We run a fire-watch and coast-watch service from small clearings and need a battery-electric surveillance drone. It must take off and land vertically, and fly on a fixed wing in between.

1. It needs no runway, catapult or net.
2. Take-off mass stays under 25 kg. Payload is 5 kg, sensor head included. Aim for 18 kg ready to fly, with batteries and sensor head.
3. It stays up for two hours at loiter speed on about 700 W, and transits at 100 km/h.
4. A thermal and a daylight camera look all round without winding up, and from 10° above the horizon to straight down. Nothing of the sensor head comes within 40 mm of level ground.
5. Span is at most 3.3 m. For the van, nothing is longer than 2.1 m, and taking it apart needs only hand tools and no soldering.
6. Our chargers serve 12-cell lithium packs, 44.4 V nominal, with XT90 plugs.
7. It works outdoors and in light rain, from −10 °C up to 65 °C where the sun heats it.
8. One failed low-voltage supply must not cost control. The crew must be able to isolate all propulsion by hand from outside.
9. We take 30 a year. Aim for €18,000 each without cameras, and at most €10,000 of tooling in all.
10. The maker is a small unmanned-aircraft builder with machining, sheet work, printing in several materials, painting, electronics and wiring. Its suppliers offer composite laminating, moulding, casting, extrusion, forging, standard sections and flight electronics.

---

**What 25 kg asks for**

Everything is sized at 25 kg, or 245 N.

- Hover: 61 N a rotor.
- Turns and gusts: 3 g on the wing.
- Landing: 3 g, or 736 N over the legs.
- Tail at 100 km/h: 473 Pa × 0.184 m² × 0.87 = 76 N, 38 N a boom.

**Hovering briefly, cruising for hours**

A 604 mm rotor lifting 61 N needs 573 W ideally (T^1.5/√(2ρA)). At 50% overall efficiency, four take 4.6 kW.

| Choice | Taken | Alternative | Why it loses |
|---|---|---|---|
| Flight | Four lift rotors, wing, pusher | Multicopter | 1.6 kWh ÷ 4.6 kW = 21 minutes |
| Cruise thrust | Separate 406 mm pusher | Tilting the lift rotors | Their 183 mm pitch needs 9,100 rpm for 100 km/h; the motors reach 6,660 unloaded |
| Tail | Inverted V, arched between the booms | Flat tailplane between the booms | It lies in the pusher's stream; the V passes 281 mm from the thrust line, outside the 203 mm blade radius |
| Skins | Sintered nylon over carbon tubes | Laminated carbon | Some 20 half-moulds at an assumed €1,500 make €30,000 against the €10,000 limit |
| Cells | Lithium-ion, 6.3 kg | Lithium polymer at 190 Wh/kg | 8.4 kg for the same energy |

The skins are where the cost limit decides, and the price is mass.

The wing spans 3.0 m with 0.86 m², so 100 km/h takes a lift coefficient of 0.60. About 4° of washout keeps the tips flying last. The rotors stand 560 mm from the centre line and 615 mm ahead of and behind the middle. The rear discs then clear the wing's trailing edge by about 47 mm in plan.

**Carbon carries, nylon shapes**

The main spar is a 25 × 20 mm carbon tube through fuselage and booms. At 3 g, 288 N acts 505 mm outside the wing root: 145 N m ÷ 906 mm³ = 160 MPa. The 19.9 × 16 mm joiner of the outer wing sees 153 N × 0.355 m ÷ 450 mm³ = 121 MPa. Carbon tube takes several times that.

Each boom's core is an eight-sided carbon tube, 28 mm outside and 25 inside. Its flats set the rotor axes upright; in a round tube only glue and pin would. At peak thrust, 95 N × 0.53 m ÷ 958 mm³ gives 53 MPa where the tube enters the saddle, and 95 N × 0.705 m ÷ 610 mm³ gives at most 110 MPa at the cable slots in its top, even if the saddle takes none of the bending. Aluminium cradles carry the motors, with tongues bonded and pinned 50 mm into the tubes. Motor loads thus bypass the nylon pods, and the cradles cool motors and controllers.

**What each axis needs and has**

| Axis | Needs, N m | Has, rated / peak |
|---|---|---|
| Lift rotor | 882 W ÷ 471 rad/s = 1.87; rear pair about 1.93 | 1.9 / 2.9 |
| Pusher, 100 km/h | 810 W ÷ 838 rad/s = 0.97 | 1.1 / 2.0 |
| Aileron | 473 Pa × 0.024 m² × 0.042 m × 0.6 = 0.29 | 0.8 / 1.5 |
| Ruddervator | 473 × 0.0113 × 0.033 × 0.6 = 0.11 | 0.8 / 1.5 |
| Pan, tilt | 0.00125 kg m² × 21 rad/s² = 0.03 | 0.2 / 0.4 |

The lift motors drive directly, so their own bearings take the 95 N. The servos have 300:1 steel gears and drive the surfaces one to one through 17 mm arms. The gimbal motors are direct too, so the ball must balance: its aluminium back offsets the lenses and sheds the 9.5 W of cameras and processor. A slip ring makes pan endless. A pin in a groove stops tilt just beyond 20° up and 90° down.

**Thirty a year without moulds**

| Pieces | Material | Process, and what it asks |
|---|---|---|
| Skins, hatches, covers, turret shells (49 an aircraft) | PA12 | Powder sintering; sections fit the printer, hollows have ways out for powder |
| Motor cradles, leg socket | Aluminium 6061-T6 | Milling; the cradle's pockets open upward |
| Ball back, firewall and its ring, tail spigots, trunnion | 6061-T6 | Turning; seats cut in one chucking |
| Straps, horns, turret plates | 6061-T6 | Laser cutting; flat outlines |
| Trays, servo covers | Phenolic laminate | Laser cutting |
| Legs | Aluminium 7075-T6, 6 mm | Laser cutting |
| Leg collars | Aluminium 5052-H32, 2 mm | Laser cutting and forming |
| Hinge wires, pushrods | Stainless steel 304 | Straight wire, cut |
| Power and servo boards | FR4 | Board assembly, then varnishing with the sockets masked |

Walls are 1 mm in the wings and 2 mm in fuselage and pods. Bought are carbon tubes, propellers, motors, controllers, servos, packs, cameras, autopilot and radio.

**Power that fails softly**

Two 12-cell packs of 18 Ah lie in parallel. Full-mass hover draws 103 A, 52 A through each 90 A plug. An arming plug in the fuselage's back cuts all five drives. Two 5 V converters feed separate autopilot inputs. Two 5 A converters at 7.4 V feed the servos, with a fused tie between them; either can run all four at 1 A each.

Heavy pairs run through the wing to plugs under a cover on each boom's saddle. Tail leads run inside the booms, with slack coiled so that their plugs can be drawn out.

**Building it and taking it apart**

1. Bond the fuselage sections, and fit the pusher motor, rear leg, trays, turret on its rubber mounts, and boards. Then push the spars through and bond the inner wings on them.
2. Build each boom on its tube, with cradles, motors and leg; slide it over the spars and fit four M4 bolts.
3. Slide the outer wings' joiners into the main spar and close two straps across each boom.
4. Join the tail leads, push the tail's spigots into the booms and fit four M3 screws.
5. Strap in the packs, then fit propellers and hatches.

For the van, outer wings and tail come off first, then the booms. A boom with its propellers parked lengthwise is the longest item, at 1.86 m. The battery hatch has quarter-turn studs, because it opens at every charge; the other two hatches are screwed.

**Check against the brief**

1. No runway: met by layout. The rear lift motors run about 2% over their continuous rating at 25 kg, for the minute or two of a hover.
2. Mass: 18 kg is missed. The estimate is 21 kg, because nylon skins outweigh laminate. That leaves 4.0 kg beside the 1.2 kg turret, so 5 kg of payload fits under 25 kg only if all additions named here, the mount included, stay within 0.2 kg; to be weighed. The 5 kg payload is missed as well, because beyond the turret there is no payload mount yet. One for the other 3.8 kg must be added near the centre of gravity; its place has to be worked out, since turret, packs and boards fill the fuselage there. Will the buyer take 21 kg or more, or pay for moulds?
3. Endurance: to be tested, and missed at full payload. Two hours at 700 W plus two minutes of hover take 1,552 of 1,598 Wh, which leaves almost no reserve. Larger packs must add a landing reserve that the autopilot keeps; their size has to be worked out, and the battery bay, full from end to end, must grow to take them. Full payload leaves 0.2 kg for them and every other addition, so there the reserve must come out of the two hours. Transit at 100 km/h should last about an hour and a half.
4. View: the travel is met, with endless pan and 20° up to 90° down. An unbroken view all round is missed, because the legs and the pusher cross it. In level flight the outer wings also hide what lies abeam from about 7° up, the booms' tail ends cross the view aft from about 8°, and the front pods cross it obliquely ahead from about 9.5°. The nose hides what lies ahead from about 12° up in level flight, only two degrees above the target, and hides more when the aircraft flies nose down. Will the buyer accept turning the aircraft to see past them all? Ground clearance: met, 50 mm.
5. Span: met, 3.0 m. Longest item: met, 1.86 m. Hand tools and no soldering: met.
6. Chargers and plugs: met. The packs must be charged alike before they are joined. Ideal diodes on the power board must stop a full pack surging into an empty one. They would block any current that braking returns, so the motor controllers are set to let slowing rotors coast: 1.87 N m of drag on about 0.0025 kg m² takes off a tenth of a rotor's speed in 0.07 s.
7. Weather: to be tested. Hatches have foam seals and the boards are varnished, but the motor vents are open. The temperature range isn't shown: the packs' capacity at −10 °C has to be worked out, and so has what cells, glue and nylon bear at 65 °C. In still air the cameras may near 46 K over ambient after an hour or two, so they stay off on the ground.
8. Control supplies: met for the servos, not shown for the autopilot, missed for the data link. With one 5 V converter dead, the other must carry 0.6 A for the autopilot and 0.3 A for GNSS and air data, but only 0.6 A is laid out; each must be sized for 0.9 A. The radio hangs, through the mission computer, on a single 12 V converter, and without it the aircraft must fly home by itself. A second converter must back computer and radio together. Isolation by hand: met. Losing a lift motor in hover still loses the aircraft, and losing a pack there puts up to 103 A on the other's 70 A fuse, or 122 A in transition, when the pusher adds 19 A. Each pack, its fuse and its diode must carry that until touchdown, even at low charge, through two XT90 plugs so that the chargers still fit. People must stay outside a cleared circle during hover, its radius to be worked out; doubled lift drives would add 2.2 kg, too much at full payload.
9. Price and tooling: not costed. Mould-free skins, bought tubes and flat-cut plates serve both, but both sums must be drawn up from suppliers' prices before release.

**One failure from a fall**

These changes aren't in the model that follows yet. All of them, the payload mount too, hold up its release.

design.py (build123d, millimetres) builds the pieces and their assembly, and ends with product, the parts list, where each made piece names the folder of its shop programs. Its other words: bodies: what moves as one, the first standing still; joins: how the copies of a body hold; joints: a tree, each at 0 in the pose drawn; loops: pins that close a linkage; order: each copy with the way it comes from, and how far; show: about six seconds of the product at work; yearly: how many are made in a year; spec: the ratings, loads, sizes and flows of such a product; drives: what moves each axis; tools: tool points with their payload; balances: it walks, flies, swims or balances; harnesses: wires and cables with their ends, holds and runs, cut to length. Part 1 of 4:

FILE: design.py
"""VTOL fixed-wing surveillance drone. X runs to port along the span, Y aft, Z up; the feet stand on Z = 0.
Skin sections keep the datum of the part of the airframe that they belong to."""
import functools
import math
from bisect import bisect
from itertools import accumulate

from build123d import *


SIDES = (1, -1)  # port, starboard
BOND = 0.3  # glue gap on the diameter of a tube in a sintered sleeve


def ring_of(d, count, start=0):
    return [(d / 2 * math.cos(math.radians(start + 360 * k / count)), d / 2 * math.sin(math.radians(start + 360 * k / count))) for k in range(count)]


def paired(spots):
    return [(side * x, y) for x, y in spots for side in SIDES]


# Wing stations: x, leading edge y and z, trailing edge y and z, thickness and camber in chords, fullness of the underside
ROOT_STATIONS = [(12, -250, 286, 354, 299, 0.085, 0.035, 1.5), (45, -250, 286, 358, 299, 0.085, 0.035, 1.8), (78, -248, 287, 362, 300, 0.085, 0.035, 1.9), (104, -212, 291, 362, 301, 0.09, 0.035, 1.65),
                 (124, -160, 298, 360, 302, 0.097, 0.033, 1.35), (144, -120, 305, 357, 303, 0.105, 0.031, 1.12), (165, -98, 310, 354, 304, 0.105, 0.03, 1)]
INNER_STATIONS = [ROOT_STATIONS[-1], (205, -79, 313, 347, 306, 0.105, 0.03, 1), (260, -73, 314, 335, 308, 0.11, 0.032, 1), (330, -70, 314, 316, 309, 0.11, 0.034, 1),
                  (400, -68, 314, 296, 310, 0.115, 0.036, 1), (470, -67, 314, 277, 311, 0.12, 0.038, 1), (536, -66, 314, 267, 311, 0.12, 0.04, 1)]
PANEL_ROOT = (584, -64, 314, 263, 311, 0.12, 0.04, 1)
PANEL_END = (1420, 187, 308, 276, 314, 0.12, 0.04, 1)  # 4 degrees of washout, so that the tip stalls last
TIP_STATIONS = [PANEL_END, (1445, 195, 308.5, 276, 314, 0.12, 0.04, 1), (1466, 205, 313, 276, 317, 0.12, 0.03, 1), (1484, 220, 322, 276, 325, 0.12, 0.03, 1), (1500, 243, 333, 273, 335, 0.12, 0.02, 1)]
TRAILING_EDGE = 1.2
WING_WALL = 1.0

# Fuselage rows: y, half width, belly, back, height of the widest line, fullness above and below it
NOSE_Y, NOSE_Z = -584, 260
THRUST_Z = 283
FUSELAGE_ROWS = [(NOSE_Y, 5, 256, 264, NOSE_Z, 2, 2), (-581, 14, 250, 270, NOSE_Z, 2, 2), (-573, 24, 245, 277, 261, 2, 2), (-556, 37, 240, 288, 263, 2, 2), (-520, 53, 235, 303, 268, 2.1, 2),
                 (-444, 71, 230, 327, 277, 2.2, 2.1), (-340, 85, 221, 350, 284, 2.2, 2.2), (-240, 100, 214, 363, 288, 2.2, 2.2), (-130, 120, 210, 371, 296, 2.1, 2.1), (20, 118, 212, 373, 304, 2.2, 2),
                 (120, 102, 221, 367, 304, 2.3, 2), (200, 80, 233, 355, 300, 2.3, 2), (280, 54, 246, 335, 292, 2.1, 2), (350, 34, 254, 317, 285, 2, 2), (390, 28, 255, 311, THRUST_Z, 2, 2)]
FUSELAGE_WALL = 2.0

# Boom rows: y, width, underside, top, lower and upper corner radius
BOOM_X, ROTOR_Y = 560, 615
BOOM_SIZE, BOOM_CORNER, BOOM_BOTTOM = 32, 12, 275
BOOM_Z = BOOM_BOTTOM + BOOM_SIZE / 2
SLIM = (BOOM_SIZE, BOOM_BOTTOM, BOOM_BOTTOM + BOOM_SIZE, BOOM_CORNER, BOOM_CORNER)
FRONT_POD_ROWS = [(-729, 8, 285, 291, 2.6, 2.6), (-726, 20, 280, 296, 6, 8), (-717, 36, 277, 301, 9, 12), (-697, 57, 275, 307, 12, 16), (-660, 82, 275, 315, 13, 14), (-610, 97, 275, 318, 13, 10),
                  (-565, 93, 275, 317, 13, 10), (-515, 69, 275, 311, 12, 12), (-478, 41, 275, 307, 12, 12), (-450, *SLIM)]
SADDLE_ROWS = [(-150, *SLIM), (-115, 38, 274, 311, 12, 12), (-70, 50, 272, 325, 14, 10), (-20, 50, 270, 346, 15, 8), (50, 50, 270, 354, 15, 8), (150, 50, 271, 347, 15, 8),
               (262, 50, 274, 321, 17, 7), (315, 43, 275, 307.5, 15, 12), (350, 36, 275, 307, 13, 12), (370, *SLIM)]
REAR_POD_ROWS = [(470, *SLIM), (500, 39, 275, 307, 12, 13), (535, 63, 275, 310, 12, 15), (575, 86, 275, 316, 13, 13), (620, 97, 275, 318, 13, 10), (665, 93, 275, 317, 13, 10),
                 (715, 69, 275, 311, 12, 12), (752, 41, 275, 307, 12, 12), (780, *SLIM)]
SADDLE_WIDTH = 48
BOOM_END = 938
POD_WALL = 2.0

# Tail: its panel's X runs down the port slope, from 0 on the boom's axis
TAIL_SLOPE, TAIL_SWEEP, TAIL_CHORD, TAIL_THICK = 30.5, 17.5, 144, 0.13
TAIL_LEAD_Y = 950
TAIL_INCIDENCE = 2  # nose down, so that the ruddervators trim near neutral in cruise
ARCH_RADIUS = 210
TAIL_ROOT_X = -70
TAIL_TOP_X = -(BOOM_X - ARCH_RADIUS * math.sin(math.radians(TAIL_SLOPE))) / math.cos(math.radians(TAIL_SLOPE))
TAIL_PLACE = Pos(BOOM_X, 0, BOOM_Z - 1) * Rot(0, TAIL_SLOPE, 0)
TAIL_ROOT_TRIM = [(-52, 1, 0), (-35, 5, 4), (-22, 12, 13), (-13, 12, 26), (-6, 8, 44)]  # x, fillet of the leading edge, rounding of the trailing edge
TAIL_CONE_ROWS = [(BOOM_END, *SLIM), (965, 31, 275, 306, 12, 12), (995, 27, 277, 304, 11, 11), (1025, 18, 280, 298, 7.5, 7.5), (1052, 6, 285, 291, 2.5, 2.5)]

# Long sections lie diagonally in the printer
BED_INNER_WING = Rot(45, 0, 0) * Pos(-350, -130, -320)
BED_WING_END = Rot(0, 48, 0) * Pos(-1190, -160, -315)
BED_TAIL_PANEL = Rot(0, 48, 0) * Pos(300, -1110, 0)

# Holes for fasteners in sintered PA12
PILOT_SMALL, PILOT_LARGE, INSERT_D, INSERT_LENGTH = 1.75, 2.3, 4, 4

# Spars and wing joints
MAIN_SPAR, MAIN_SPAR_D, SPAR_END = (90, 322), 25, 583
REAR_SPAR, REAR_SPAR_D = (180, 319), 12
SPARS = ((MAIN_SPAR, MAIN_SPAR_D), (REAR_SPAR, REAR_SPAR_D))
JOINER_D, JOINER_DEPTH, SLIDE_FIT = 20, 200, 0.1
PIN_D, PIN_DEPTH, PIN_NOSE, PIN_FLOAT = 8, 32, 6, 1  # the incidence pin stands in the rear spar; its slot in the outer wing gives it play fore and aft
LEAD_IN = (1.5, 6)  # rise and length of the ramps into the outer wing's slots
SPAR_BRIDGES = [(584, 594), (766, 786)]  # x to x: solid between the joiner and the outer spar
OUTER_SPAR, OUTER_SPAR_D = (Vector(588, 15, 324), Vector(1340, 203, 314.5)), (18, 8)
POWER_WAY, SIGNAL_WAY = (35, 324, 28), (135, 322, 18)  # y, z, diameter
ROOT_X, PANEL_SEAM = 165, 963
RIB, END_RIB, SPAR_SLEEVE = 1.2, 2.5, 2.2
INNER_RIBS, ROOT_RIBS, END_RIBS = (240, 314, 388, 462), (670, 835), (1040, 1120, 1200, 1280, 1335)
TIP_TONGUE = (205, 228, 311, 315.5, 10)  # y, y, z, z, length
STRAPS = [(-9, 308), (217, 312)]  # y and upper face of the two straps that tie the wings across a boom
BOOM_BOLTS, BOOM_BOLT_HOLE, BOOM_INSERT = [(-42, 320), (62, 326), (158, 323), (201, 319)], 5.5, (5, 8)  # y, z; diameter and length of an M4 insert
STRAP_LENGTH, STRAP_WIDTH, STRAP_THICK, STRAP_PITCH = 92, 12, 2, 76

# Control surfaces: the x and y of the hinge at both ends
AILERON_HINGE, AILERON_SEAM, AILERON_HORN, AILERON_KNUCKLES = ((761, 209), (1356, 251)), 1060, 910, (935, 1150)
RUDDER_SPAN, RUDDER_CHORD, RUDDER_HORN, RUDDER_KNUCKLES = (-441, -98), 33, -314, (-280,)
AILERON_THROW, RUDDER_THROW = 20, 25
HINGE_D, HINGE_PLAY, HINGE_GAP, END_GAP, HINGE_SEAT, FLAP_WALL = 2, 0.3, 0.8, 1.5, 9, 0.9
TAIL_SPAR_D, TAIL_SPAR_AT, TAIL_SPAR_SEAT, TAIL_RIBS = 8, 0.14, 24, (-440, -375, -245, -160)
SPIGOT_D, SPIGOT_BORE, SPIGOT_IN_BOOM, SPIGOT_IN_TAIL = 16, 13, 60, 48
SPIGOT_LAND_D, SPIGOT_LAND, SPIGOT_WAIST, SPIGOT_LEAD, SPIGOT_SCREWS = 24.9, 14, 18, 1, (7, 53)  # two lands fit the tail tube, and a screw draws each against its top

# Linkages: X along the hinge, Y aft, from the horn's place on the hinge line
BAY_TILT, BAY_WASHOUT, COVER_Z, COVER_THICK = 1.5, 0.7, -6.7, 1
WING_BAY, TAIL_BAY = (-56, 24, -120, -51, 70), (-56, 20, -78, -26, 46)  # cover from x to x and y to y; servo axis ahead of the hinge
SERVO_Z, SERVO_LUGS, ARM_LENGTH = -0.5, [(-44, 3), (-44, -19), (-1, -18)], 17
LINK_X, LINK_LENGTH, LINK_THREAD = 3, 14, 7
HORN_THICK, HORN_TAB = 2, (4, 20, 1)

# Fuselage fittings
SEAMS = (-265, 112)
FRAME_DEPTH, FRAME_THICK = 8, 3
TONGUE_DEPTH, TONGUE_WIDTH, TONGUE_HEIGHT, TONGUE_PLAY = 3, 2, 1.5, 0.4  # round each seam
NOSE_HATCH, BATTERY_HATCH, AVIONICS_HATCH = [(44, -458), (54, -326)], [(74, -298), (83, -190), (83, 80)], [(63, 118), (42, 272)]  # half width, y
NOSE_LATCHES, BATTERY_LATCHES, AVIONICS_LATCHES = [*paired([(26, -447.5)]), (0, -336.5)], paired([(30, -287.5), (72.5, -55), (30, 69.5)]), [(0, 128.5), (0, 261.5)]
LATCHES = NOSE_LATCHES + AVIONICS_LATCHES
RECEPTACLE = (8, 6, 2.5)  # diameter, length and ledge of the battery hatch's quarter-turn receptacles
LEDGE, HATCH_GAP, LATCH_DROP = 7, 0.4, 8.5
REBATE, GASKET_WIDTH, GASKET_THICK = 4, 4, 3  # a hatch squeezes its foam by a third
PACK_FLOORS, DRAIN_Y = (-318, -235, -165, -90), -130
LENS_D, PROBE_Z, PROBE_TIP, PROBE_D = 14, 308, -601, 6
SLEEVE_D, SLEEVE_FRONT, SLEEVE_LENGTH, SLEEVE_CONE = 12, -556, 76, 16
INLET_WIDTH, INLET_RAMP = 56, [(-503, 232.5), (-444, 241), (-432, 243)]  # y, z
OUTLET_Y, OUTLET_WIDTH = 152, 124
PACK_SIZE, PACK_YS, PACK_Z, PACK_STRAP_YS = (130, 130, 82), (-264, -132), 243, (-219, -152)
PACK_HANDLE, PACK_OUTLET = (90, 20, 16), (-9, 9, 14, 28, 10)  # width, breadth and height of a pack's webbing loop; x, x, y, y and height of the block that its leads leave
TRAY_THICK, PAD_THICK = 3, 1
PACK_TRAY_Z = PACK_Z - PAD_THICK - TRAY_THICK
PACK_TRAY_POSTS, PACK_STOPS = paired([(40, -235), (40, -90)]), (-331, -65)
TURRET_TRAY_Z, TURRET_TRAY_POSTS = 256, paired([(66, -42), (66, 62)])
AVIONICS_TRAY_Z, AVIONICS_TRAY_POSTS = 262, paired([(45, 138), (12, 240)])
NOSE_TRAY_Z, NOSE_TRAY_POSTS = 252, paired([(34, -424), (36, -350)])
POWER_BOARD, POWER_BOARD_Y, POWER_BOARD_HOLES, POWER_SPACER = (110, 116), 8, paired([(50, -52), (50, 52)]), 25
SERVO_BOARD, SERVO_BOARD_Y, SERVO_BOARD_HOLES, SHORT_SPACER = (64, 46), 213, paired([(28, -19), (28, 19)]), 10
BOARD_THICK, BOARD_CORNER = 1.6, 3
AUTOPILOT_Y, AUTOPILOT_FEET = 152, paired([(28, -14), (28, 14)])
COMPUTER_Y, RADIO_Y, BOX_FEET = -378, -423, paired([(22, 0)])
GNSS_SEATS, GNSS_EARS = [(-385, 332), (215, 343)], paired([(22, 0)])  # y, z
ARMING_BODY, ARMING_FLANGE, ARMING_SCREWS = (-15, 15, -7, 7), (-25, 25, -8.5, 8.5), paired([(20.5, 0)])
ARMING_GRIP = 0.02
ARMING_SEAT, SWITCH_SEAT, MASTER_SEAT = (0, 95, 366), (40, 96, 361), (-40, 96, 361)
AERIAL_SIZE, AERIAL_SEAT = (8, 1, 42), (100, -150, 284)  # one upright dipole on a rib in each side
DAMPER_D, DAMPER_LENGTH = 10, 10
BRIDGE_YS, BRIDGE_Z, BRIDGE_HEIGHT = (-5, -110, -210, -305), 272, 5.5  # bridges for cable ties

# Drives
MOTOR_WELL, PLATE_THICK, MOTOR_PILOT = 84, 3, 12
LIFT_BOLTS, VENT_CIRCLE, VENT_WIDTH, VENT_ARC = ring_of(32, 4, 45), 32, 5, 48
LIFT_MOTOR_D, LIFT_MOTOR_HEIGHT, HUB_BOLTS, HUB_D, HUB_HEIGHT = 80, 41.5, ring_of(20, 4, 45), 32, 9
LIFT_BLADE = [(8, 22, 11, 7, 0), (30, 27, 14, 6.5, 0.5), (58, 47, 29, 6, 2), (92, 64, 41, 6, 3), (135, 61, 41, 5, 3), (185, 51, 34, 4, 2.5), (240, 39, 23, 3, 2.5), (280, 30, 16, 2.4, 2.5), (302, 20, 9, 1.8, 2.5)]
PUSHER_BLADE = [(8, 18, 9, 9, 0), (28, 22, 11, 8, 0), (55, 32, 16, 6, 0), (90, 38, 19, 4.5, 0), (130, 35, 17, 3.5, 0), (170, 27, 12, 2.5, 0), (203, 14, 5, 1.6, 0)]
LIFT_PITCH, PUSHER_PITCH, PUSHER_POSE = 183, 254, 34
FIREWALL_Y, FIREWALL_D, FIREWALL_THICK, FIREWALL_SCREWS = 352, 47.95, 8, (0, 180, 270)
RING_D, RING_SEAT, RING_BORE, RING_LENGTH = 52, 48, 45, 14  # the bonded ring that the firewall is screwed into
AIR_WAY = (26.5, 6, 50, 24)  # radius, width, angle and length of two ways past the ring
PUSHER_BOLTS, PHASE_HOLE, PUSHER_LENGTH, PUSHER_HUB = ring_of(30, 4, 45), (0, 16.5, 11), 66, 12
PUSHER_ESC = Pos(0, 313, 326.5) * Rot(-14.5, 0, 0)  # it hangs in the tail cone's back, with its fins in the airstream
PUSHER_ESC_BODY, PUSHER_ESC_DEPTH, PUSHER_ESC_FLANGE, PUSHER_ESC_SCREWS, PUSHER_ESC_PORT = (-14, 14, -22, 22), 14, (-18, 18, -30, 30), paired([(13, -26.5), (13, 26.5)]), -7
ESC_SIZE, ESC_SPOT, ESC_SCREWS, ESC_PORTS, ESC_PORT_Z = (26, 40, 12), (1.5, 72), paired([(8, -7)]), (-2.5, 10), 5  # a lift controller in its cradle; x of its phase and sensor sockets

# Boom spar: eight-sided carbon tubes and two aluminium cradles run unbroken from the front motor to the tail, and their flats clock all that slides on
BOOM_TUBE, BOOM_TUBE_WALL, BOOM_FACET, TONGUE_GAP = 28, 1.5, 7, 0.05
BOOM_SEAMS, POD_SEAM, TUBE_WINDOWS, TUBE_WINDOW_WIDTH, TUBE_SEATS = (-290, -78, 300, 470), 50, ((102, 162), (212, 250)), 12, (5, MAIN_SPAR[0], REAR_SPAR[0], 262)
SADDLE_COVER, SADDLE_SCREWS, SADDLE_WALL = (18, 42, 222), ((47, 354), (217, 333)), 3  # half width, y to y; y and z of its screws
# A cradle: from the middle of its underside below the motor, with Y toward the wing
CRADLE_Z, CRADLE_FLOOR, CRADLE_BEAM, CRADLE_CORNER, CRADLE_EDGE = 277.5, 4, 13, 9, 1
CRADLE_AXIS, CRADLE_NECK = BOOM_Z - CRADLE_Z, BOOM_TUBE / 2 - BOOM_TUBE_WALL - TONGUE_GAP
CRADLE_TOP = CRADLE_AXIS + CRADLE_NECK
CRADLE_SHOULDERS, CRADLE_TONGUE, CRADLE_CHANNEL, FACET_CUTTER = (112, -62), 50, 13, 20
CRADLE_NOSE = [(CRADLE_NECK, CRADLE_SHOULDERS[0] + CRADLE_TONGUE), (CRADLE_NECK, CRADLE_SHOULDERS[0] - 3), (17.5, 92), (17.5, 70)]
FRONT_CRADLE = [*CRADLE_NOSE, (33, 26), (33, -14), (14, -33)]
REAR_CRADLE = [*CRADLE_NOSE, (36, 20), (36, -20), (CRADLE_NECK, CRADLE_SHOULDERS[1] + 3), (CRADLE_NECK, CRADLE_SHOULDERS[1] - CRADLE_TONGUE)]
FOOT_RECESS, CRADLE_BAY, CRADLE_VENT = 53, (15, 96, -44, 5.5), (9, 25, 14, 3.5)  # bay: half width, y at both ends, corner; vent: radius to radius, width, corner
TUBE_PIN, TUBE_PIN_AT, TUBE_PIN_FOOT = (3, 8), 15, 10.2
POD_COVER, POD_COVER_SCREWS, POD_COVER_GRIP, POD_COVER_TAP = [(26, 20), (26, 56), (16, 96)], paired([(20, 48)]), 2.5, 8
TUBE_END, TAIL_TUBE_START = ROTOR_Y - CRADLE_SHOULDERS[0], ROTOR_Y - CRADLE_SHOULDERS[1]

# Legs: outlines in y and z
LEG_THICK, LEG_BOLT = 6, 5.5
COLLAR_Y, COLLAR_LENGTH, COLLAR_THICK, COLLAR_WRAP, COLLAR_LUG_Z = -256, 86, 2, 70, 253
LINER_THICK, LINER_SQUEEZE = 1, 0.25  # rubber between boom and collar
COLLAR_RADIUS = BOOM_CORNER + LINER_THICK - LINER_SQUEEZE
COLLAR_BOLTS = [(COLLAR_Y - 30, 262), (COLLAR_Y + 30, 262)]
FRONT_LEG = [(-295, 274), (-295, 246), (-395, 14), (-366, -0.7), (-245, 253), (-217, 253), (-217, 274)]
FRONT_LEG_SLOT = ((-286, 212), (-365, 40), 10)
SOCKET_Y, SOCKET_Z, SOCKET_SIZE, SOCKET_FLANGE, SOCKET_FORK = 272, 244, (44, 60, 22), 4, 16
SOCKET_SCREWS, SOCKET_BOLTS = paired([(15, -20), (15, 20)]), [(SOCKET_Y - 15, 230), (SOCKET_Y + 15, 230)]
LEG_FRAMES, LEG_FRAME_SIZE = (SOCKET_Y - 30, SOCKET_Y + 30), (14, 6, 305)  # depth, thickness and top of the frames that lead the rear leg's load into the wing roots
BACKING_Z, BACKING_SIZE = 258, (42, 52, 6)  # the tapped plate over the hardpoint
REAR_LEG = [(246, 240), (246, 222), (252, 222), (342, 0), (374, 0), (292, 222), (298, 222), (298, 240)]

# Turret: X is the tilt axis, the cameras look along -Y, from the ball's centre
TURRET_Y, TURRET_Z, PAN_POSE, TILT_POSE = 18, 121.5, 45, 17
BALL_R, BALL_WALL, BALL_SIDE, BALL_SEAM, WELL_D = 70, 2.2, 52, 35, 145
WELL_WALL, WELL_HOLE, WELL_SEAL = 1.5, 56, (12, 7)  # the well has a wall and a roof; one turn of foam tape round the pan motor closes the hole
CHEEK_IN, CHEEK_OUT, YOKE_TOP, YOKE_ROOF, YOKE_FLAT, BROW_Z, BROW_R, CHEEK_TIE_Z = 54, 58, 115, 4, -44, 45, 61, 28
WINDOW_D, WINDOW_SEAT, DAY_WINDOW, DAY_WINDOW_ANGLE, DAY_WINDOW_SEAT, DAY_CAMERA_Z = 56, -60, (28, 44, 9), 53, 63.5, -47
GIMBAL_D, GIMBAL_LENGTH, GIMBAL_FLANGE, GIMBAL_HUB, GIMBAL_PILOT = 46, 22, (61, 2.5), 4, 16
GIMBAL_EARS, GIMBAL_BOLTS, TRUNNION_BOLTS, SLIP_RING_EARS = ring_of(54, 3, 30), ring_of(25, 3, 0), ring_of(24, 3, 60), paired([(9.5, 0)])
TURRET_PLATE_Z, TURRET_DAMPERS = TURRET_TRAY_Z - DAMPER_LENGTH - PLATE_THICK, paired([(61, -22), (61, 22)])  # their screws lie beside the power board
CAMERA_PLATE_Y, CAMERA_POSTS, BALL_POSTS = 14, paired([(22, -34), (22, 34)]), paired([(32, -39), (32, 39)])
CAMERA_SCREWS, PROCESSOR_HOLES = [*paired([(10, 0)]), *paired([(6, DAY_CAMERA_Z)])], paired([(22, -22), (22, 22)])


# ---------------------------------------------------------------- plain bodies

def block(x0, x1, y0, y1, z0, z1):
    return Solid.make_box(abs(x1 - x0), abs(y1 - y0), abs(z1 - z0), Plane((min(x0, x1), min(y0, y1), min(z0, z1))))


def rod(a, b, d, d_end=None):
    """A cylinder or cone from a to b."""
    way = Vector(b) - Vector(a)
    plane = Plane(Vector(a), z_dir=way)
    return Solid.make_cone(d / 2, d_end / 2, way.length, plane) if d_end else Solid.make_cylinder(d / 2, way.length, plane)


def post(x, y, z0, z1, d):
    return rod((x, y, z0), (x, y, z1), d)


def prism(corners, z0, z1, radius=0):
    """An upright prism on corners (x, y), with rounded edges."""
    face = Face(Wire.make_polygon([(x, y, z0) for x, y in corners]))
    return Solid.extrude(face.fillet_2d(radius, face.vertices()) if radius else face, (0, 0, z1 - z0))


def oblong(x0, x1, y0, y1):
    return [(x0, y0), (x1, y0), (x1, y1), (x0, y1)]


def widened(bounds, play=0.4):
    return [v + play * math.copysign(1, v) for v in bounds]


def nested(shape, bed=Location(), side=1):
    """A section as it lies in the printer, mirrored for starboard."""
    with BuildPart() as piece:
        add((bed * shape).solids())
        if side < 0:
            mirror(about=Plane.YZ, mode=Mode.REPLACE)
    return piece.part


def sided(shape, side):
    return shape if side > 0 else shape.mirror(Plane.YZ)


def handed(place, side):
    """A place on the port side, or its twin to starboard."""
    plane = Plane(place)
    return place if side > 0 else Plane(flipped(plane.origin, -1), -flipped(plane.x_dir, -1), flipped(plane.z_dir, -1)).location


def flipped(point, side):
    x, y, z = Vector(point)
    return Vector(side * x, y, z)


# ---------------------------------------------------------------- lofted skins

def even(rows, count, sizes=3):
    """Rows at even steps on smooth curves that never overshoot the given ones."""
    steps = [math.hypot(b[0] - a[0], max(abs(v - u) for u, v in zip(a[1:1 + sizes], b[1:1 + sizes]))) ** 0.6 for a, b in zip(rows, rows[1:])]
    rates = [[(v - u) / h for u, v in zip(a, b)] for a, b, h in zip(rows, rows[1:], steps)]
    slopes = [rates[0], *([2 * p * q / (p + q) if p * q > 0 else 0 for p, q in zip(a, b)] for a, b in zip(rates, rates[1:])), rates[-1]]
    run, out = [0, *accumulate(steps)], []
    for i in range(count):
        s = i * run[-1] / (count - 1)
        k = min(bisect(run, s) - 1, len(steps) - 1)
        t, h = (s - run[k]) / steps[k], steps[k]
        out.append([(1 + 2 * t) * (1 - t) ** 2 * a + t * (1 - t) ** 2 * h * p + t * t * (3 - 2 * t) * b + t * t * (t - 1) * h * q for a, b, p, q in zip(rows[k], rows[k + 1], slopes[k], slopes[k + 1])])
    return out


def leans(rows, k, column, share=1):
    """By how much a wall measures more across the rows than square to the skin."""
    a, b = rows[max(k - 1, 0)], rows[min(k + 1, len(rows) - 1)]
    return math.hypot(1, share * (b[column] - a[column]) / (b[0] - a[0]))


def oval(y, half, z0, z1, mid, above, below):
    """A fuselage section: one closed curve that starts on the back's centre line."""
    points = []
    for k in range(20):
        s, c = math.sin(k * math.pi / 10), math.cos(k * math.pi / 10)
        high, n = (z1 - mid, above) if c > 0 else (mid - z0, below)
        r = (abs(s) ** n + abs(c) ** n) ** (-1 / n)
        points.append(Vector(half * r * s, y, mid + high * r * c))
    return Wire([Edge.make_spline(points, periodic=True, parameters=list(range(21)))])


@functools.cache
def hull(wall=0.0):
    """The fuselage's outer body, or the room that a wall leaves in it."""
    rows = even(FUSELAGE_ROWS, 26)
    if wall:
        rows = [(r[0], r[1] - wall * leans(rows, k, 1), r[2] + wall * leans(rows, k, 2), r[3] - wall * leans(rows, k, 3), *r[4:]) for k, r in enumerate(rows) if r[0] > NOSE_Y + 4]
    return Solid.make_loft([oval(*r) for r in rows])


def hull_row(y):
    return min(even(FUSELAGE_ROWS, 600), key=lambda r: abs(r[0] - y))


def back_z(x, y):
    """The height of the fuselage's back."""
    _, half, _, top, mid, n, _ = hull_row(y)
    return round(mid + (top - mid) * (1 - abs(x / half) ** n) ** (1 / n), 1)


def bridge_x(y):
    """Where the face of a tie bridge stands inside the belly."""
    _, half, belly, _, mid, _, n = hull_row(y)
    return round(half * (1 - ((mid - BRIDGE_Z) / (mid - belly)) ** n) ** (1 / n) - FUSELAGE_WALL - BRIDGE_HEIGHT)


def squircle(y, width, z0, z1, low, high):
    """A boom section: four flats and four arcs."""
    corners = [(width / 2 - high, z1 - high, high), (high - width / 2, z1 - high, high), (low - width / 2, z0 + low, low), (width / 2 - low, z0 + low, low)]
    arcs = [[Vector(x + r * math.cos(math.radians(90 * k + a)), y, z + r * math.sin(math.radians(90 * k + a))) for a in (0, 45, 90)] for k, (x, z, r) in enumerate(corners)]
    return Wire([e for k, arc in enumerate(arcs) for e in (Edge.make_three_point_arc(*arc), Edge.make_line(arc[2], arcs[(k + 1) % 4][0]))])


def boom_body(rows, wall=0.0, span=(-1000, 2000)):
    """A stretch of boom, or the room in it over a span of y."""
    rows = even(rows, 3 * len(rows) - 2)
    if wall:
        rows = [(r[0], r[1] - 2 * wall * leans(rows, k, 1, 0.5), r[2] + wall, r[3] - wall * leans(rows, k, 3), r[4] - wall, r[5] - wall) for k, r in enumerate(rows) if span[0] <= r[0] <= span[1]]
    return Solid.make_loft([squircle(*r) for r in rows])


def slim_body(y0, y1):
    return Solid.extrude(Face(squircle(y0, *SLIM)), (0, y1 - y0, 0))


def surface(station, s, side, wall=0.0):
    """The point at the share s of the chord on the upper (1) or lower (-1) side of a four-digit NACA section, or on its camber line (0)."""
    x, y0, z0, y1, z1, thick, camber, full = station
    chord = y1 - y0
    half = 5 * thick * chord * (0.2969 * math.sqrt(s) - 0.126 * s - 0.3516 * s ** 2 + 0.2843 * s ** 3 - 0.1036 * s ** 4) * (full if side < 0 else 1) + s * TRAILING_EDGE / 2
    line = camber * chord * (1 - ((s - 0.4) / (0.4 if s < 0.4 else 0.6)) ** 2)
    return Vector(x, y0 + s * chord, z0 + s * (z1 - z0) + line + side * (half - wall * (1 + 0.5 * (1 - s) ** 20)))


def curve(points):
    return Edge.make_spline(points, parameters=list(range(len(points))))


def aerofoil(station):
    points = [surface(station, 1 - math.cos(k * math.pi / 24), 1 if k < 0 else -1) for k in range(-12, 13)]
    return Wire([curve(points), Edge.make_line(points[-1], points[0])])


def bay(station, start, end, wall):
    """The room inside a section, between two shares of its chord."""
    upper, lower = ([surface(station, (start ** 0.5 + (end ** 0.5 - start ** 0.5) * k / 9) ** 2, side, wall) for k in range(10)] for side in (1, -1))
    return Wire([curve(upper), Edge.make_line(upper[-1], lower[-1]), curve(lower[::-1]), Edge.make_line(lower[0], upper[0])])


def panel_station(x):
    t = (x - PANEL_ROOT[0]) / (PANEL_END[0] - PANEL_ROOT[0])
    return tuple(a + t * (b - a) for a, b in zip(PANEL_ROOT, PANEL_END))


def tail_station(x, ahead=0, trim=0):
    lead = TAIL_LEAD_Y - x * math.tan(math.radians(TAIL_SWEEP))
    rise = math.tan(math.radians(TAIL_INCIDENCE))
    return (x, lead - ahead, -rise * (TAIL_CHORD / 2 + ahead), lead + TAIL_CHORD - trim, rise * (TAIL_CHORD / 2 - trim), TAIL_THICK, 0, 1)


def arch_places():
    """Where the section at the top of the port slope stands on its way over the arch; it moves aft as it rises."""
    top = (TAIL_PLACE * Pos(TAIL_TOP_X, 0, 0)).position
    rake = math.tan(math.radians(TAIL_SWEEP)) / math.sin(math.radians(TAIL_SLOPE))
    places = []
    for k in range(9):
        angle = TAIL_SLOPE * (1 - k / 4)
        rise = ARCH_RADIUS * (math.cos(math.radians(angle)) - math.cos(math.radians(TAIL_SLOPE)))
        places.append(Pos(ARCH_RADIUS * math.sin(math.radians(angle)), rake * rise, top.Z + rise) * Rot(0, angle, 0) * Pos(-TAIL_TOP_X, 0, 0))
    return places


def wing_body(stations):
    return Solid.make_loft([aerofoil(s) for s in stations], ruled=len(stations) == 2)


def blade(rows, pitch):
    """A propeller blade along -Y that lifts toward +Z as it moves toward +X. Rows: radius, chord, leading edge, thickness, height."""
    wires = []
    for radius, chord, lead, thick, z in rows:
        angle = min(math.degrees(math.atan(pitch / (2 * math.pi * radius))), pitch * (radius - rows[0][0]) / 500)
        section = aerofoil((0, -chord / 2, 0, chord / 2, 0, thick / chord, 0.03, 1))
        wires.append(Pos(lead - chord / 2, -radius, z) * Rot(0, -angle, 0) * Rot(0, 0, 90) * section)
    return Solid.make_loft(wires)


# ---------------------------------------------------------------- fuselage

def across(x0, x1, y, z, d):
    return rod((x0, y, z), (x1, y, z), d)


def along(y0, y1, x, z, d):
    return rod((x, y0, z), (x, y1, z), d)


def hatch_prism(plan, grow):
    """All that lies over a hatch, whose outline is grown by so much."""
    edge = [(x + grow, y + (-grow if k == 0 else grow if k == len(plan) - 1 else 0)) for k, (x, y) in enumerate(plan)]
    return prism(edge + [(-x, y) for x, y in edge[::-1]], 296, 390, 16 + grow)


def opening(y, depth, length):
    """The hull's section at y, drawn in by a depth, as a slab that reaches so far to both sides."""
    _, half, z0, z1, *rest = hull_row(y)
    return Solid.extrude(Face(oval(y - length, half - depth, z0 + depth, z1 - depth, *rest)), (0, 2 * length, 0))


def frame(y):
    """A ring frame round the hull, which runs on into the wing roots as a web."""
    return block(-170, 170, y - FRAME_THICK, y + FRAME_THICK, 200, 390) - opening(y, FRAME_DEPTH, 2 * FRAME_THICK)


def leg_frame(y):
    depth, thick, top = LEG_FRAME_SIZE
    return block(-90, 90, y - thick / 2, y + thick / 2, 200, top) - opening(y, depth, thick)


def tongue(y, play=0):
    return opening(y, TONGUE_DEPTH - play, TONGUE_HEIGHT + play) - opening(y, TONGUE_DEPTH + TONGUE_WIDTH + play, FRAME_THICK)


def ramp(grow):
    """The sunk air inlet under the nose."""
    (y0, z0), (y1, z1), (y2, z2) = INLET_RAMP
    outline = [(y0 - 8, z0 + 1), (y1, z1 + 2.2), (y2, z2 + 2.2), (y2, 220), (y0 - 8, 220)] if grow else [(y0, z0), (y1, z1), (y2 + 1, z2), (y2 + 1, z2 - 6.5), (y1, z1 - 6), (y1, 220), (y0, 220)]
    return Solid.extrude(Face(Wire.make_polygon([(-INLET_WIDTH / 2 - grow, y, z) for y, z in outline])), (INLET_WIDTH + 2 * grow, 0, 0))


def tie_bridge(y):
    x = bridge_x(y)
    return prism([(x, y - 5), (x + 12, y - 5), (x + 12, y - 2.5), (x + 1.6, y - 2.5), (x + 1.6, y + 2.5), (x + 12, y + 2.5), (x + 12, y + 5), (x, y + 5)], BRIDGE_Z - 3, BRIDGE_Z + 3)


def firewall_screw_places():
    return [Pos(0, FIREWALL_Y + FIREWALL_THICK / 2, THRUST_Z) * Rot(0, 90 - angle, 0) * Pos(0, 0, RING_D / 2) for angle in FIREWALL_SCREWS]


@functools.cache
def fuselage():
    """The whole shell with its wing roots, before it is parted."""
    hatches = (NOSE_HATCH, BATTERY_HATCH, AVIONICS_HATCH)
    latches = [(x, y, back_z(x, y) - LATCH_DROP) for x, y in LATCHES + BATTERY_LATCHES]
    pad, backing, ring = SOCKET_SIZE[0] / 2 + 0.5, [size / 2 + 0.5 for size in BACKING_SIZE], FIREWALL_Y + FIREWALL_THICK - RING_LENGTH
    trays = [(PACK_TRAY_POSTS, PACK_TRAY_Z), (TURRET_TRAY_POSTS, TURRET_TRAY_Z), (AVIONICS_TRAY_POSTS, AVIONICS_TRAY_Z), (NOSE_TRAY_POSTS, NOSE_TRAY_Z)]
    root = wing_body(ROOT_STATIONS)
    root_room = Solid.make_loft([bay(s, 0.015, 0.93, 1.8) for s in ROOT_STATIONS]) - block(ROOT_X - END_RIB, 200, -300, 400, 200, 400)
    with BuildPart() as ledges:
        add([hatch_prism(plan, 5) for plan in hatches])
        add(hull(REBATE + FUSELAGE_WALL), mode=Mode.SUBTRACT)
    with BuildPart() as rebates:
        add([hatch_prism(plan, 0) for plan in hatches])
        add(hull(REBATE), mode=Mode.SUBTRACT)
    with BuildPart() as room:
        add([hull(FUSELAGE_WALL), root_room, root_room.mirror(Plane.YZ)])
        add(ledges.solids(), mode=Mode.SUBTRACT)
        add([frame(y) for y in SEAMS] + [leg_frame(y) for y in LEG_FRAMES] + [sided(tie_bridge(y), side) for y in BRIDGE_YS for side in SIDES], mode=Mode.SUBTRACT)
        add([*[post(x, y, 200, z, 8) for spots, z in trays for x, y in spots],
             *[block(-90, 90, y - 1, y + 1, 200, PACK_TRAY_Z) for y in PACK_FLOORS],
             *[post(x, y, z - 6, 390, 26) for x, y, z in latches],
             *[across(side * 140, side * 170, *spar, d + 4) for side in SIDES for spar, d in SPARS],
             block(-pad - 4, pad + 4, *LEG_FRAMES, 230, BACKING_Z),  # hardpoint of the rear leg
             post(0, TURRET_Y, 200, TURRET_TRAY_Z, WELL_D + 2 * WELL_WALL),
             *[sided(Pos(AERIAL_SEAT) * block(-5, 40, 0, 1.5, -1, 60), side) for side in SIDES],
             block(-38, 38, ring - 2, 400, 240, 330), along(-590, -570, 0, NOSE_Z, LENS_D + 6), along(-530, -476, 0, PROBE_Z, SLEEVE_D + 5), ramp(2),
             block(-28, 28, 84, 106, ARMING_SEAT[2] - 6, 380), *[post(x, y, z - 3, 380, 19) for x, y, z in (SWITCH_SEAT, MASTER_SEAT)]], mode=Mode.SUBTRACT)
    with BuildPart() as shell:
        add([hull(), root, root.mirror(Plane.YZ)])
        add([along(-518, -480, 0, PROBE_Z, SLEEVE_D + 3), prism(oblong(-pad - 0.5, pad + 0.5, SOCKET_Y - 31, SOCKET_Y + 31), SOCKET_Z, BACKING_Z - 1, 4)])
        add(room.solids(), mode=Mode.SUBTRACT)
        add([hatch_prism(plan, -LEDGE) for plan in hatches], mode=Mode.SUBTRACT)
        add([*[post(x, y, z - 8, z + LATCH_DROP - 1.5, 12.5) for x, y, z in latches], PUSHER_ESC * prism(oblong(*PUSHER_ESC_FLANGE), -7, 0, 4)])
        add(rebates.solids(), mode=Mode.SUBTRACT)
        add([*[post(x, y, z, z + 15, 9.6) for x, y, z in latches], *[post(x, y, z - RECEPTACLE[1] - 0.5, z + 1, INSERT_D if (x, y) in LATCHES else RECEPTACLE[0]) for x, y, z in latches],
             *[post(x, y, z - 8, z + 1, INSERT_D if spots is PACK_TRAY_POSTS else PILOT_LARGE) for spots, z in trays for x, y in spots],
             *[across(-170, 170, *spar, d + BOND) for spar, d in SPARS],
             *[across(side * 160, side * 170, *way) for side in SIDES for way in (POWER_WAY, SIGNAL_WAY)],
             post(0, TURRET_Y, 200, TURRET_TRAY_Z - WELL_WALL, WELL_D), post(0, TURRET_Y, 250, 260, WELL_HOLE), *[post(x, TURRET_Y + y, 250, 260, DAMPER_D + 2) for x, y in TURRET_DAMPERS],
             *[post(x, POWER_BOARD_Y + y, 253, 260, 7) for x, y in POWER_BOARD_HOLES[2:]],
             *[PUSHER_ESC * s for s in (prism(oblong(*widened(PUSHER_ESC_BODY)), -10, 2, 2), prism(oblong(*widened(PUSHER_ESC_FLANGE)), 0, 5, 4), *[post(x, y, -6, 1, PILOT_SMALL) for x, y in PUSHER_ESC_SCREWS])],
             ramp(0), block(-OUTLET_WIDTH / 2, OUTLET_WIDTH / 2, OUTLET_Y - 1.5, OUTLET_Y + 1.5, 200, 258),
             along(-590, -565, 0, NOSE_Z, LENS_D + BOND), along(-530, SLEEVE_FRONT + SLEEVE_LENGTH, 0, PROBE_Z, SLEEVE_D + BOND), along(-490, -470, 0, PROBE_Z, PROBE_D + 1),
             block(-pad, pad, SOCKET_Y - 30.5, SOCKET_Y + 30.5, 230, SOCKET_Z), *[post(x, SOCKET_Y + y, 240, BACKING_Z + 1, 4.5) for x, y in SOCKET_SCREWS],
             block(-backing[0], backing[0], SOCKET_Y - backing[1], SOCKET_Y + backing[1], BACKING_Z, BACKING_Z + 8),
             along(ring, 400, 0, THRUST_Z, RING_D + BOND), along(340, ring + 1, 0, THRUST_Z, RING_SEAT),
             *[at * post(0, 0, -1, 12, 6.6) for at in firewall_screw_places()],
             *[Pos(ARMING_SEAT) * s for s in (block(*widened(ARMING_FLANGE), 0, 10), block(*widened(ARMING_BODY), -10, 1), *[post(x, y, -5.2, 1, PILOT_SMALL) for x, y in ARMING_SCREWS])],
             *[Pos(seat) * s for seat in (SWITCH_SEAT, MASTER_SEAT) for s in (post(0, 0, 0, 10, 15), post(0, 0, -5, 1, 10 + BOND))],
             *[along(y - 4, y + 4, 0, hull_row(y)[2] + 5, 5) for y in (*PACK_FLOORS, SEAMS[0])], post(0, DRAIN_Y, 200, 220, 2)], mode=Mode.SUBTRACT)  # limber holes and drain
        with BuildSketch(Plane((0, ring - 4, THRUST_Z), (-1, 0, 0), (0, 1, 0))):  # cooling air passes over the firewall into the pusher
            for middle in (50, 130):
                SlotArc(Edge.make_circle(AIR_WAY[0], start_angle=middle - AIR_WAY[2] / 2, end_angle=middle + AIR_WAY[2] / 2), AIR_WAY[1])
        extrude(amount=AIR_WAY[3], mode=Mode.SUBTRACT)
    return shell.part


def fuselage_section(y0, y1, tongues=(), grooves=()):
    with BuildPart() as stretch:
        add([block(-200, 200, y0, y1, 190, 400), *[tongue(y) for y in tongues]])
        for y in grooves:
            add(tongue(y, TONGUE_PLAY), mode=Mode.SUBTRACT)
    with BuildPart() as section:
        add(fuselage())
        add(stretch.solids(), mode=Mode.INTERSECT)
    return section.part


def make_nose():
    return fuselage_section(-600, SEAMS[0], tongues=SEAMS[:1])


def make_centre_fuselage():
    return fuselage_section(*SEAMS, grooves=SEAMS)


def make_rear_fuselage():
    return fuselage_section(SEAMS[1], 400, tongues=SEAMS[1:])


def hatch(plan, latches, antenna=None):
    seats = [(x, y, back_z(x, y) - LATCH_DROP) for x, y in latches]
    with BuildPart() as lid:
        add(hatch_prism(plan, -HATCH_GAP))
        add(hull(FUSELAGE_WALL), mode=Mode.SUBTRACT)
        add([post(x, y, z, 385, 9) for x, y, z in seats])
        if antenna:
            add([post(x, antenna[0], antenna[1] - 3, 385, 6) for x, _ in GNSS_EARS])
            add([post(x, antenna[0], antenna[1] - 4, antenna[1] + 2.5, PILOT_SMALL) for x, _ in GNSS_EARS], mode=Mode.SUBTRACT)
        add(hull(), mode=Mode.INTERSECT)
        add([post(x, y, z + z0, 390, d) for x, y, z in seats for z0, d in ((-1, 3.4), (4, 6.4))], mode=Mode.SUBTRACT)
    return lid.part


def make_nose_hatch():
    return hatch(NOSE_HATCH, NOSE_LATCHES, GNSS_SEATS[0])


def make_battery_hatch():
    whole = hatch(BATTERY_HATCH, BATTERY_LATCHES)
    with BuildPart() as lid:
        add(whole)
        add([block(x - 3.05, x + 3.05, y - 0.85, y + 0.85, 300, 390) for x, y in BATTERY_LATCHES], mode=Mode.SUBTRACT)  # keyways for the studs' cross pins
    return lid.part


def make_avionics_hatch():
    return hatch(AVIONICS_HATCH, AVIONICS_LATCHES, GNSS_SEATS[1])


def hatch_gasket(plan):
    """Foam tape on the ledge, outside the screws, at its free thickness."""
    with BuildPart() as gasket:
        add(hatch_prism(plan, -1) - hatch_prism(plan, -1 - GASKET_WIDTH))
        add(hull(REBATE - GASKET_THICK), mode=Mode.INTERSECT)
        add(hull(REBATE), mode=Mode.SUBTRACT)
    return gasket.part


def make_nose_hatch_gasket():
    return hatch_gasket(NOSE_HATCH)


def make_battery_hatch_gasket():
    return hatch_gasket(BATTERY_HATCH)


def make_avionics_hatch_gasket():
    return hatch_gasket(AVIONICS_HATCH)


# ---------------------------------------------------------------- control surfaces and their bays

def chord_share(station, y):
    return (y - station[1]) / (station[3] - station[1])


def aileron_cut(x):
    """The wing's section at x, and the share of its chord at which the hinge lies."""
    (x0, y0), (x1, y1) = AILERON_HINGE
    return panel_station(x), chord_share(panel_station(x), y0 + (y1 - y0) * (x - x0) / (x1 - x0))


def rudder_cut(x):
    return tail_station(x), 1 - RUDDER_CHORD / TAIL_CHORD


AILERON = (aileron_cut, AILERON_HINGE[0][0], AILERON_HINGE[1][0])
RUDDER = (rudder_cut, *RUDDER_SPAN)


def hinge_point(flap, x):
    cut, x0, x1 = flap
    a, b = surface(*cut(x0), 0), surface(*cut(x1), 0)
    return a + (b - a) * ((x - x0) / (x1 - x0))


def hinge_frame(flap, x):
    way = (hinge_point(flap, x + 1) - hinge_point(flap, x)).normalized()
    return Plane(hinge_point(flap, x), way, way.cross(Vector(0, 1, 0))).location * Rot(BAY_TILT + (TAIL_INCIDENCE if flap is RUDDER else BAY_WASHOUT), 0, 0)


def hinge_rod(flap, x0, x1, d):
    return rod(hinge_point(flap, x0), hinge_point(flap, x1), d)


def nose_radius(flap, x):
    return (surface(*flap[0](x), 1) - surface(*flap[0](x), 0)).length


def flap_body(flap, x0, x1, wall=0.0):
    """A control surface with its round nose, or the room in it."""
    wires = []
    for x in (x0, x1):
        (station, s), r = flap[0](x), nose_radius(flap, x)
        end = 1 - (1 - s) * 1.1 * wall / r
        shift = hinge_point(flap, x) - surface(station, s, 0)
        upper, lower = ([surface(station, s + (end - s) * k / 3, side, wall) + shift for k in range(4)] for side in (1, -1))
        nose = Edge.make_three_point_arc(lower[0], hinge_point(flap, x) - Vector(0, r - wall, 0), upper[0])
        wires.append(Wire([curve(upper), Edge.make_line(upper[-1], lower[-1]), curve(lower[::-1]), nose]))
    return Solid.make_loft(wires, ruled=True)


def cove(flap, knuckles):
    """What a control surface takes out of its panel; the hinge's knuckles stay."""
    wires = []
    for x in flap[1:]:
        centre, r = hinge_point(flap, x), nose_radius(flap, x) + HINGE_GAP
        lip = r - HINGE_GAP - 0.5
        ahead = math.sqrt(r * r - lip * lip)
        corners = [centre + Vector(0, y, z) for y, z in ((-ahead, lip), (-ahead, 20), (80, 20), (80, -20), (-ahead, -20), (-ahead, -lip))]
        wires.append(Wire([*[Edge.make_line(a, b) for a, b in zip(corners, corners[1:])], Edge.make_three_point_arc(corners[-1], centre - Vector(0, r, 0), corners[0])]))
    lugs = [hinge_frame(flap, x) * Rot(0, 90, 0) * prism(oblong(-2.8, 2.8, -14, 2.8), -2, 2, 2.6) for x in knuckles]
    return Solid.make_loft(wires, ruled=True).cut(*lugs)


def room_ahead(flap, x0, x1):
    """The room in a panel ahead of its control surface."""
    ends = [(flap[0](x)[0], hinge_point(flap, x).Y - nose_radius(flap, x) - HINGE_GAP - 1.3) for x in (x0, x1)]
    return Solid.make_loft([bay(station, 0.025, chord_share(station, y), WING_WALL) for station, y in ends], ruled=True)


def flap_section(flap, x0, x1, knuckles, horn=None):
    with BuildPart() as room:
        add(flap_body(flap, x0 + 4, x1 - 4, FLAP_WALL))
        add([hinge_frame(flap, x) * block(-5.5, 5.5, -12, 5, -12, 12) for x in knuckles], mode=Mode.SUBTRACT)
        if horn:
            add(hinge_frame(flap, horn) * block(-3.5, 3.5, HORN_TAB[0] - 1.5, HORN_TAB[1] + 2, -12, 12), mode=Mode.SUBTRACT)
    with BuildPart() as section:
        add(flap_body(flap, x0, x1))
        add(room.solids(), mode=Mode.SUBTRACT)
        add([hinge_rod(flap, x0 - 2, x1 + 2, HINGE_D + HINGE_PLAY), *[hinge_frame(flap, x) * block(-2.3, 2.3, -12, 3.6, -12, 12) for x in knuckles]], mode=Mode.SUBTRACT)
        add([Pos(0, 6, -0.3) * hinge_rod(flap, x - 7, x + 7, 4.2) for x in (x0, x1) if nose_radius(flap, x) > 4.5], mode=Mode.SUBTRACT)  # powder holes
        if horn:
            add(hinge_frame(flap, horn) * block(-HORN_THICK / 2 - 0.1, HORN_THICK / 2 + 0.1, HORN_TAB[0] - 0.1, HORN_TAB[1] + 0.1, -12, HORN_TAB[2]), mode=Mode.SUBTRACT)
    return section.part


def aileron_peg(d, depth):
    return Pos(0, 14, -1) * hinge_rod(AILERON, AILERON_SEAM - depth, AILERON_SEAM + 2, d)


@functools.cache
def inner_aileron():
    with BuildPart() as section:
        add(flap_section(AILERON, AILERON[1] + END_GAP, AILERON_SEAM, AILERON_KNUCKLES[:1], AILERON_HORN))
        add(aileron_peg(3 + BOND, 6), mode=Mode.SUBTRACT)
    return section.part


@functools.cache
def outer_aileron():
    with BuildPart() as section:
        add(flap_section(AILERON, AILERON_SEAM, AILERON[2] - END_GAP, AILERON_KNUCKLES[1:]))
        add(aileron_peg(3, 4))
    return section.part

@functools.cache
def ruddervator():
    return flap_section(RUDDER, RUDDER_SPAN[0] + END_GAP, RUDDER_SPAN[1] - END_GAP, RUDDER_KNUCKLES, RUDDER_HORN)


def cover_screws(size):
    x0, x1, y0, y1, _ = size
    return oblong(x0 + 4.5, x1 - 4.5, y0 + 4.5, y1 - 4.5)


def bay_frame(at, size, way=1):
    """The ledge and posts that carry a servo and its cover"""
    x0, x1, y0, y1, reach = size
    ledge = block(x0 - 2, x1 + 2, y0 - 2, y1 + 2, -20, COVER_Z + COVER_THICK + 1.5)
    return [at * sided(s, way) for s in (ledge, *[post(x, y, -10, 40, 5.5) for x, y in cover_screws(size)], *[post(x, y - reach, SERVO_Z + 1, 40, 6) for x, y in SERVO_LUGS])]


def bay_cuts(at, size, way=1):
    x0, x1, y0, y1, reach = size
    seat, rim, corner = COVER_Z + COVER_THICK, 3, 11
    opening = [(x0 + rim, y0 + corner), (x0 + corner, y0 + rim), (x1 - corner, y0 + rim), (x1 - rim, y0 + corner), (x1 - rim, y1 - corner), (x1 - corner, y1 - rim), (x0 + corner, y1 - rim), (x0 + rim, y1 - corner)]
    return [at * sided(s, way) for s in (prism(oblong(x0 - 0.3, x1 + 0.3, y0 - 0.3, y1 + 0.3), -15, seat, 2), prism(opening, -14, seat + 2),
                             *[post(x, y, seat - 1, seat + 6.5, PILOT_SMALL) for x, y in cover_screws(size)], *[post(x, y - reach, SERVO_Z, SERVO_Z + 6.3, PILOT_SMALL) for x, y in SERVO_LUGS])]


# ---------------------------------------------------------------- wing

def ribs(xs, thick=RIB):
    return [block(x - thick / 2, x + thick / 2, -300, 1400, -50, 400) for x in xs]


def web(a, b):
    """A shear web that stands on the line from a to b."""
    a, b = Vector(a), Vector(b)
    return prism([(a.X, a.Y - RIB / 2), (b.X, b.Y - RIB / 2), (b.X, b.Y + RIB / 2), (a.X, a.Y + RIB / 2)], -50, 400)


def rib_holes(station, shares):
    """Lightening holes in the rib at a station."""
    return [across(station[0] - 3, station[0] + 3, surface(station, s, 0).Y, surface(station, s, 0).Z, round(1.1 * (surface(station, s, 1) - surface(station, s, 0)).length)) for s in shares]


def strap_bosses(way):
    return [block(BOOM_X, BOOM_X + way * (STRAP_LENGTH / 2 + 2), y - 9, y + 9, 290, z + 7) for y, z in STRAPS]


def strap_cuts(way):
    slots = [block(BOOM_X, BOOM_X + way * (STRAP_LENGTH / 2 + 0.3), y - STRAP_WIDTH / 2 - 0.3, y + STRAP_WIDTH / 2 + 0.3, 290, z) for y, z in STRAPS]
    return slots + [post(BOOM_X + way * STRAP_PITCH / 2, y, z - 1, z + 5.5, INSERT_D) for y, z in STRAPS]


@functools.cache
def inner_wing():
    x0, x1 = INNER_STATIONS[0][0], INNER_STATIONS[-1][0]
    stations = even(INNER_STATIONS, 400, 1)
    with BuildPart() as room:
        add(Solid.make_loft([bay(s, 0.012, 0.96, WING_WALL) for s in INNER_STATIONS]))
        add([*ribs(INNER_RIBS), *ribs((x0, x1), 2 * END_RIB), *strap_bosses(-1), *[across(x1 - BOOM_INSERT[1] - 4, x1, *spot, 11) for spot in BOOM_BOLTS]], mode=Mode.SUBTRACT)
        add([web((x0, y), (x1, y)) for y, _ in (MAIN_SPAR, REAR_SPAR)] + [across(x0, x1, *spar, d + SPAR_SLEEVE) for spar, d in SPARS], mode=Mode.SUBTRACT)
    with BuildPart() as wing:
        add(wing_body(INNER_STATIONS))
        add(room.solids(), mode=Mode.SUBTRACT)
        add([across(x0 - 1, x1 + 1, *way) for way in ((*MAIN_SPAR, MAIN_SPAR_D + BOND), (*REAR_SPAR, REAR_SPAR_D + BOND), POWER_WAY, SIGNAL_WAY)] + strap_cuts(-1)
            + [across(x1 - BOOM_INSERT[1] - 2, x1 + 1, *spot, BOOM_INSERT[0]) for spot in BOOM_BOLTS]
            + [hole for x in (x0, *INNER_RIBS) for hole in rib_holes(min(stations, key=lambda s: abs(s[0] - x)), (0.08, 0.17, 0.8))], mode=Mode.SUBTRACT)
    return wing.part


def outer_spar_rod(grow):
    a, b = OUTER_SPAR
    more = (OUTER_SPAR_D[0] - OUTER_SPAR_D[1]) / 100
    return rod(a - (b - a) / 100, b + (b - a) / 1000, OUTER_SPAR_D[0] + grow + more, OUTER_SPAR_D[1] + grow)


def mouth(section):
    """A lead-in at the outer wing's root face, to a section in Y and Z that can be grown."""
    rise, length = LEAD_IN
    return Solid.make_loft([Plane.YZ.offset(PANEL_ROOT[0] + x) * section(grow) for x, grow in ((-0.1, rise), (length, 0))], ruled=True)


def pin_slot(grow=0):
    return (Pos(REAR_SPAR) * SlotCenterToCenter(2 * PIN_FLOAT, PIN_D + SLIDE_FIT + 2 * grow)).wire()


@functools.cache
def outer_wing():
    slots = [Solid.extrude(Face(Plane.YZ.offset(PANEL_ROOT[0]) * pin_slot()), (PIN_DEPTH + 1, 0, 0)), mouth(pin_slot)]
    slots += [mouth(lambda grow: Wire.make_polygon(oblong(y - STRAP_WIDTH / 2 - grow, y + STRAP_WIDTH / 2 + grow, 291, z + grow - 0.1))) for y, z in STRAPS]
    bridges = [block(a, b, OUTER_SPAR[0].Y + (a - OUTER_SPAR[0].X) / 4, MAIN_SPAR[0], 280, 360) for a, b in SPAR_BRIDGES]
    x0, step, at = PANEL_ROOT[0], AILERON[1], hinge_frame(AILERON, AILERON_HORN)
    with BuildPart() as room:
        add([Solid.make_loft([bay(panel_station(x), 0.015, 0.95, WING_WALL) for x in (x0 + 4, step - 4)], ruled=True), room_ahead(AILERON, step, PANEL_SEAM - END_RIB)])
        add([*ribs(ROOT_RIBS), web(*OUTER_SPAR), outer_spar_rod(SPAR_SLEEVE), *strap_bosses(1), *bay_frame(at, WING_BAY), across(x0, x0 + JOINER_DEPTH + 2, *MAIN_SPAR, JOINER_D + 2.6),
             across(x0, x0 + PIN_DEPTH + 3, *REAR_SPAR, PIN_D + 7), web((x0, REAR_SPAR[0]), (x0 + PIN_DEPTH, REAR_SPAR[0])), *bridges, hinge_rod(AILERON, step - HINGE_SEAT - 2, step, 6)], mode=Mode.SUBTRACT)
    with BuildPart() as wing:
        add(wing_body([PANEL_ROOT, panel_station(PANEL_SEAM)]))
        add(cove(AILERON, AILERON_KNUCKLES), mode=Mode.SUBTRACT)
        add(room.solids(), mode=Mode.SUBTRACT)
        add([outer_spar_rod(BOND), across(x0 - 1, x0 + JOINER_DEPTH, *MAIN_SPAR, JOINER_D - SLIDE_FIT + BOND), *slots, *strap_cuts(1), *bay_cuts(at, WING_BAY),
             *[across(x0 - 1, x0 + 6, *spot, 11) for spot in BOOM_BOLTS], across(x0 - 1, ROOT_RIBS[-1] + 3, SIGNAL_WAY[0], SIGNAL_WAY[1], 16), hinge_rod(AILERON, step - HINGE_SEAT, PANEL_SEAM, HINGE_D + HINGE_PLAY),
             *[hole for x in (*ROOT_RIBS, step - 2) for hole in rib_holes(panel_station(x), (0.1, 0.66))], *rib_holes(panel_station(PANEL_SEAM), (0.1, 0.45, 0.6))], mode=Mode.SUBTRACT)
    return wing.part


def tip_tongue(play):
    y0, y1, z0, z1, length = TIP_TONGUE
    return block(PANEL_END[0] - length - 10 * play, PANEL_END[0] + 2, y0 - play, y1 + play, z0 - play, z1 + play)


@functools.cache
def wing_end():
    with BuildPart() as room:
        add(room_ahead(AILERON, PANEL_SEAM + END_RIB, PANEL_END[0] - TIP_TONGUE[4]))
        add([*ribs(END_RIBS), web(OUTER_SPAR[0], OUTER_SPAR[0] + (OUTER_SPAR[1] - OUTER_SPAR[0]) * 0.9)], mode=Mode.SUBTRACT)
    with BuildPart() as wing:
        add(wing_body([panel_station(PANEL_SEAM), PANEL_END]))
        add(cove(AILERON, AILERON_KNUCKLES), mode=Mode.SUBTRACT)
        add(room.solids(), mode=Mode.SUBTRACT)
        add([outer_spar_rod(BOND), hinge_rod(AILERON, PANEL_SEAM, PANEL_END[0] + 1, HINGE_D + HINGE_PLAY), tip_tongue(BOND / 2), *rib_holes(panel_station(PANEL_SEAM), (0.1, 0.45, 0.6)),
             *[hole for x in END_RIBS for hole in rib_holes(panel_station(x), (0.14, 0.55))]], mode=Mode.SUBTRACT)
    return wing.part


@functools.cache
def wing_tip():
    with BuildPart() as tip:
        add([wing_body(TIP_STATIONS), tip_tongue(0)])
    return tip.part


# ---------------------------------------------------------------- booms

def facet(grow):
    return BOOM_FACET + grow * (2 - math.sqrt(2))


def tube_body(y0, y1, grow=0.0):
    """The outside of a boom's carbon tube, grown by so much."""
    half = BOOM_TUBE / 2 + grow
    flat = half - facet(grow)
    corners = [(half, flat), (flat, half), (-flat, half), (-half, flat)]
    return Solid.extrude(Face(Wire.make_polygon([(side * x, y0, BOOM_Z + side * z) for side in SIDES for x, z in corners])), (0, y1 - y0, 0))


def cradle_place(end):
    return Pos(0, end * ROTOR_Y, CRADLE_Z) * Rot(0, 0, 90 + 90 * end)


def tube_pin_place(shoulder):
    """A dowel through the upper facet of a tube and of the cradle's tongue in it."""
    return Pos(0, shoulder + math.copysign(TUBE_PIN_AT, shoulder), CRADLE_AXIS) * Rot(0, 45, 0) * Pos(0, 0, TUBE_PIN_FOOT)


def tube_pin_hole(shoulder, play=0.0):
    return tube_pin_place(shoulder) * post(0, 0, -4, 16, TUBE_PIN[0] + play)
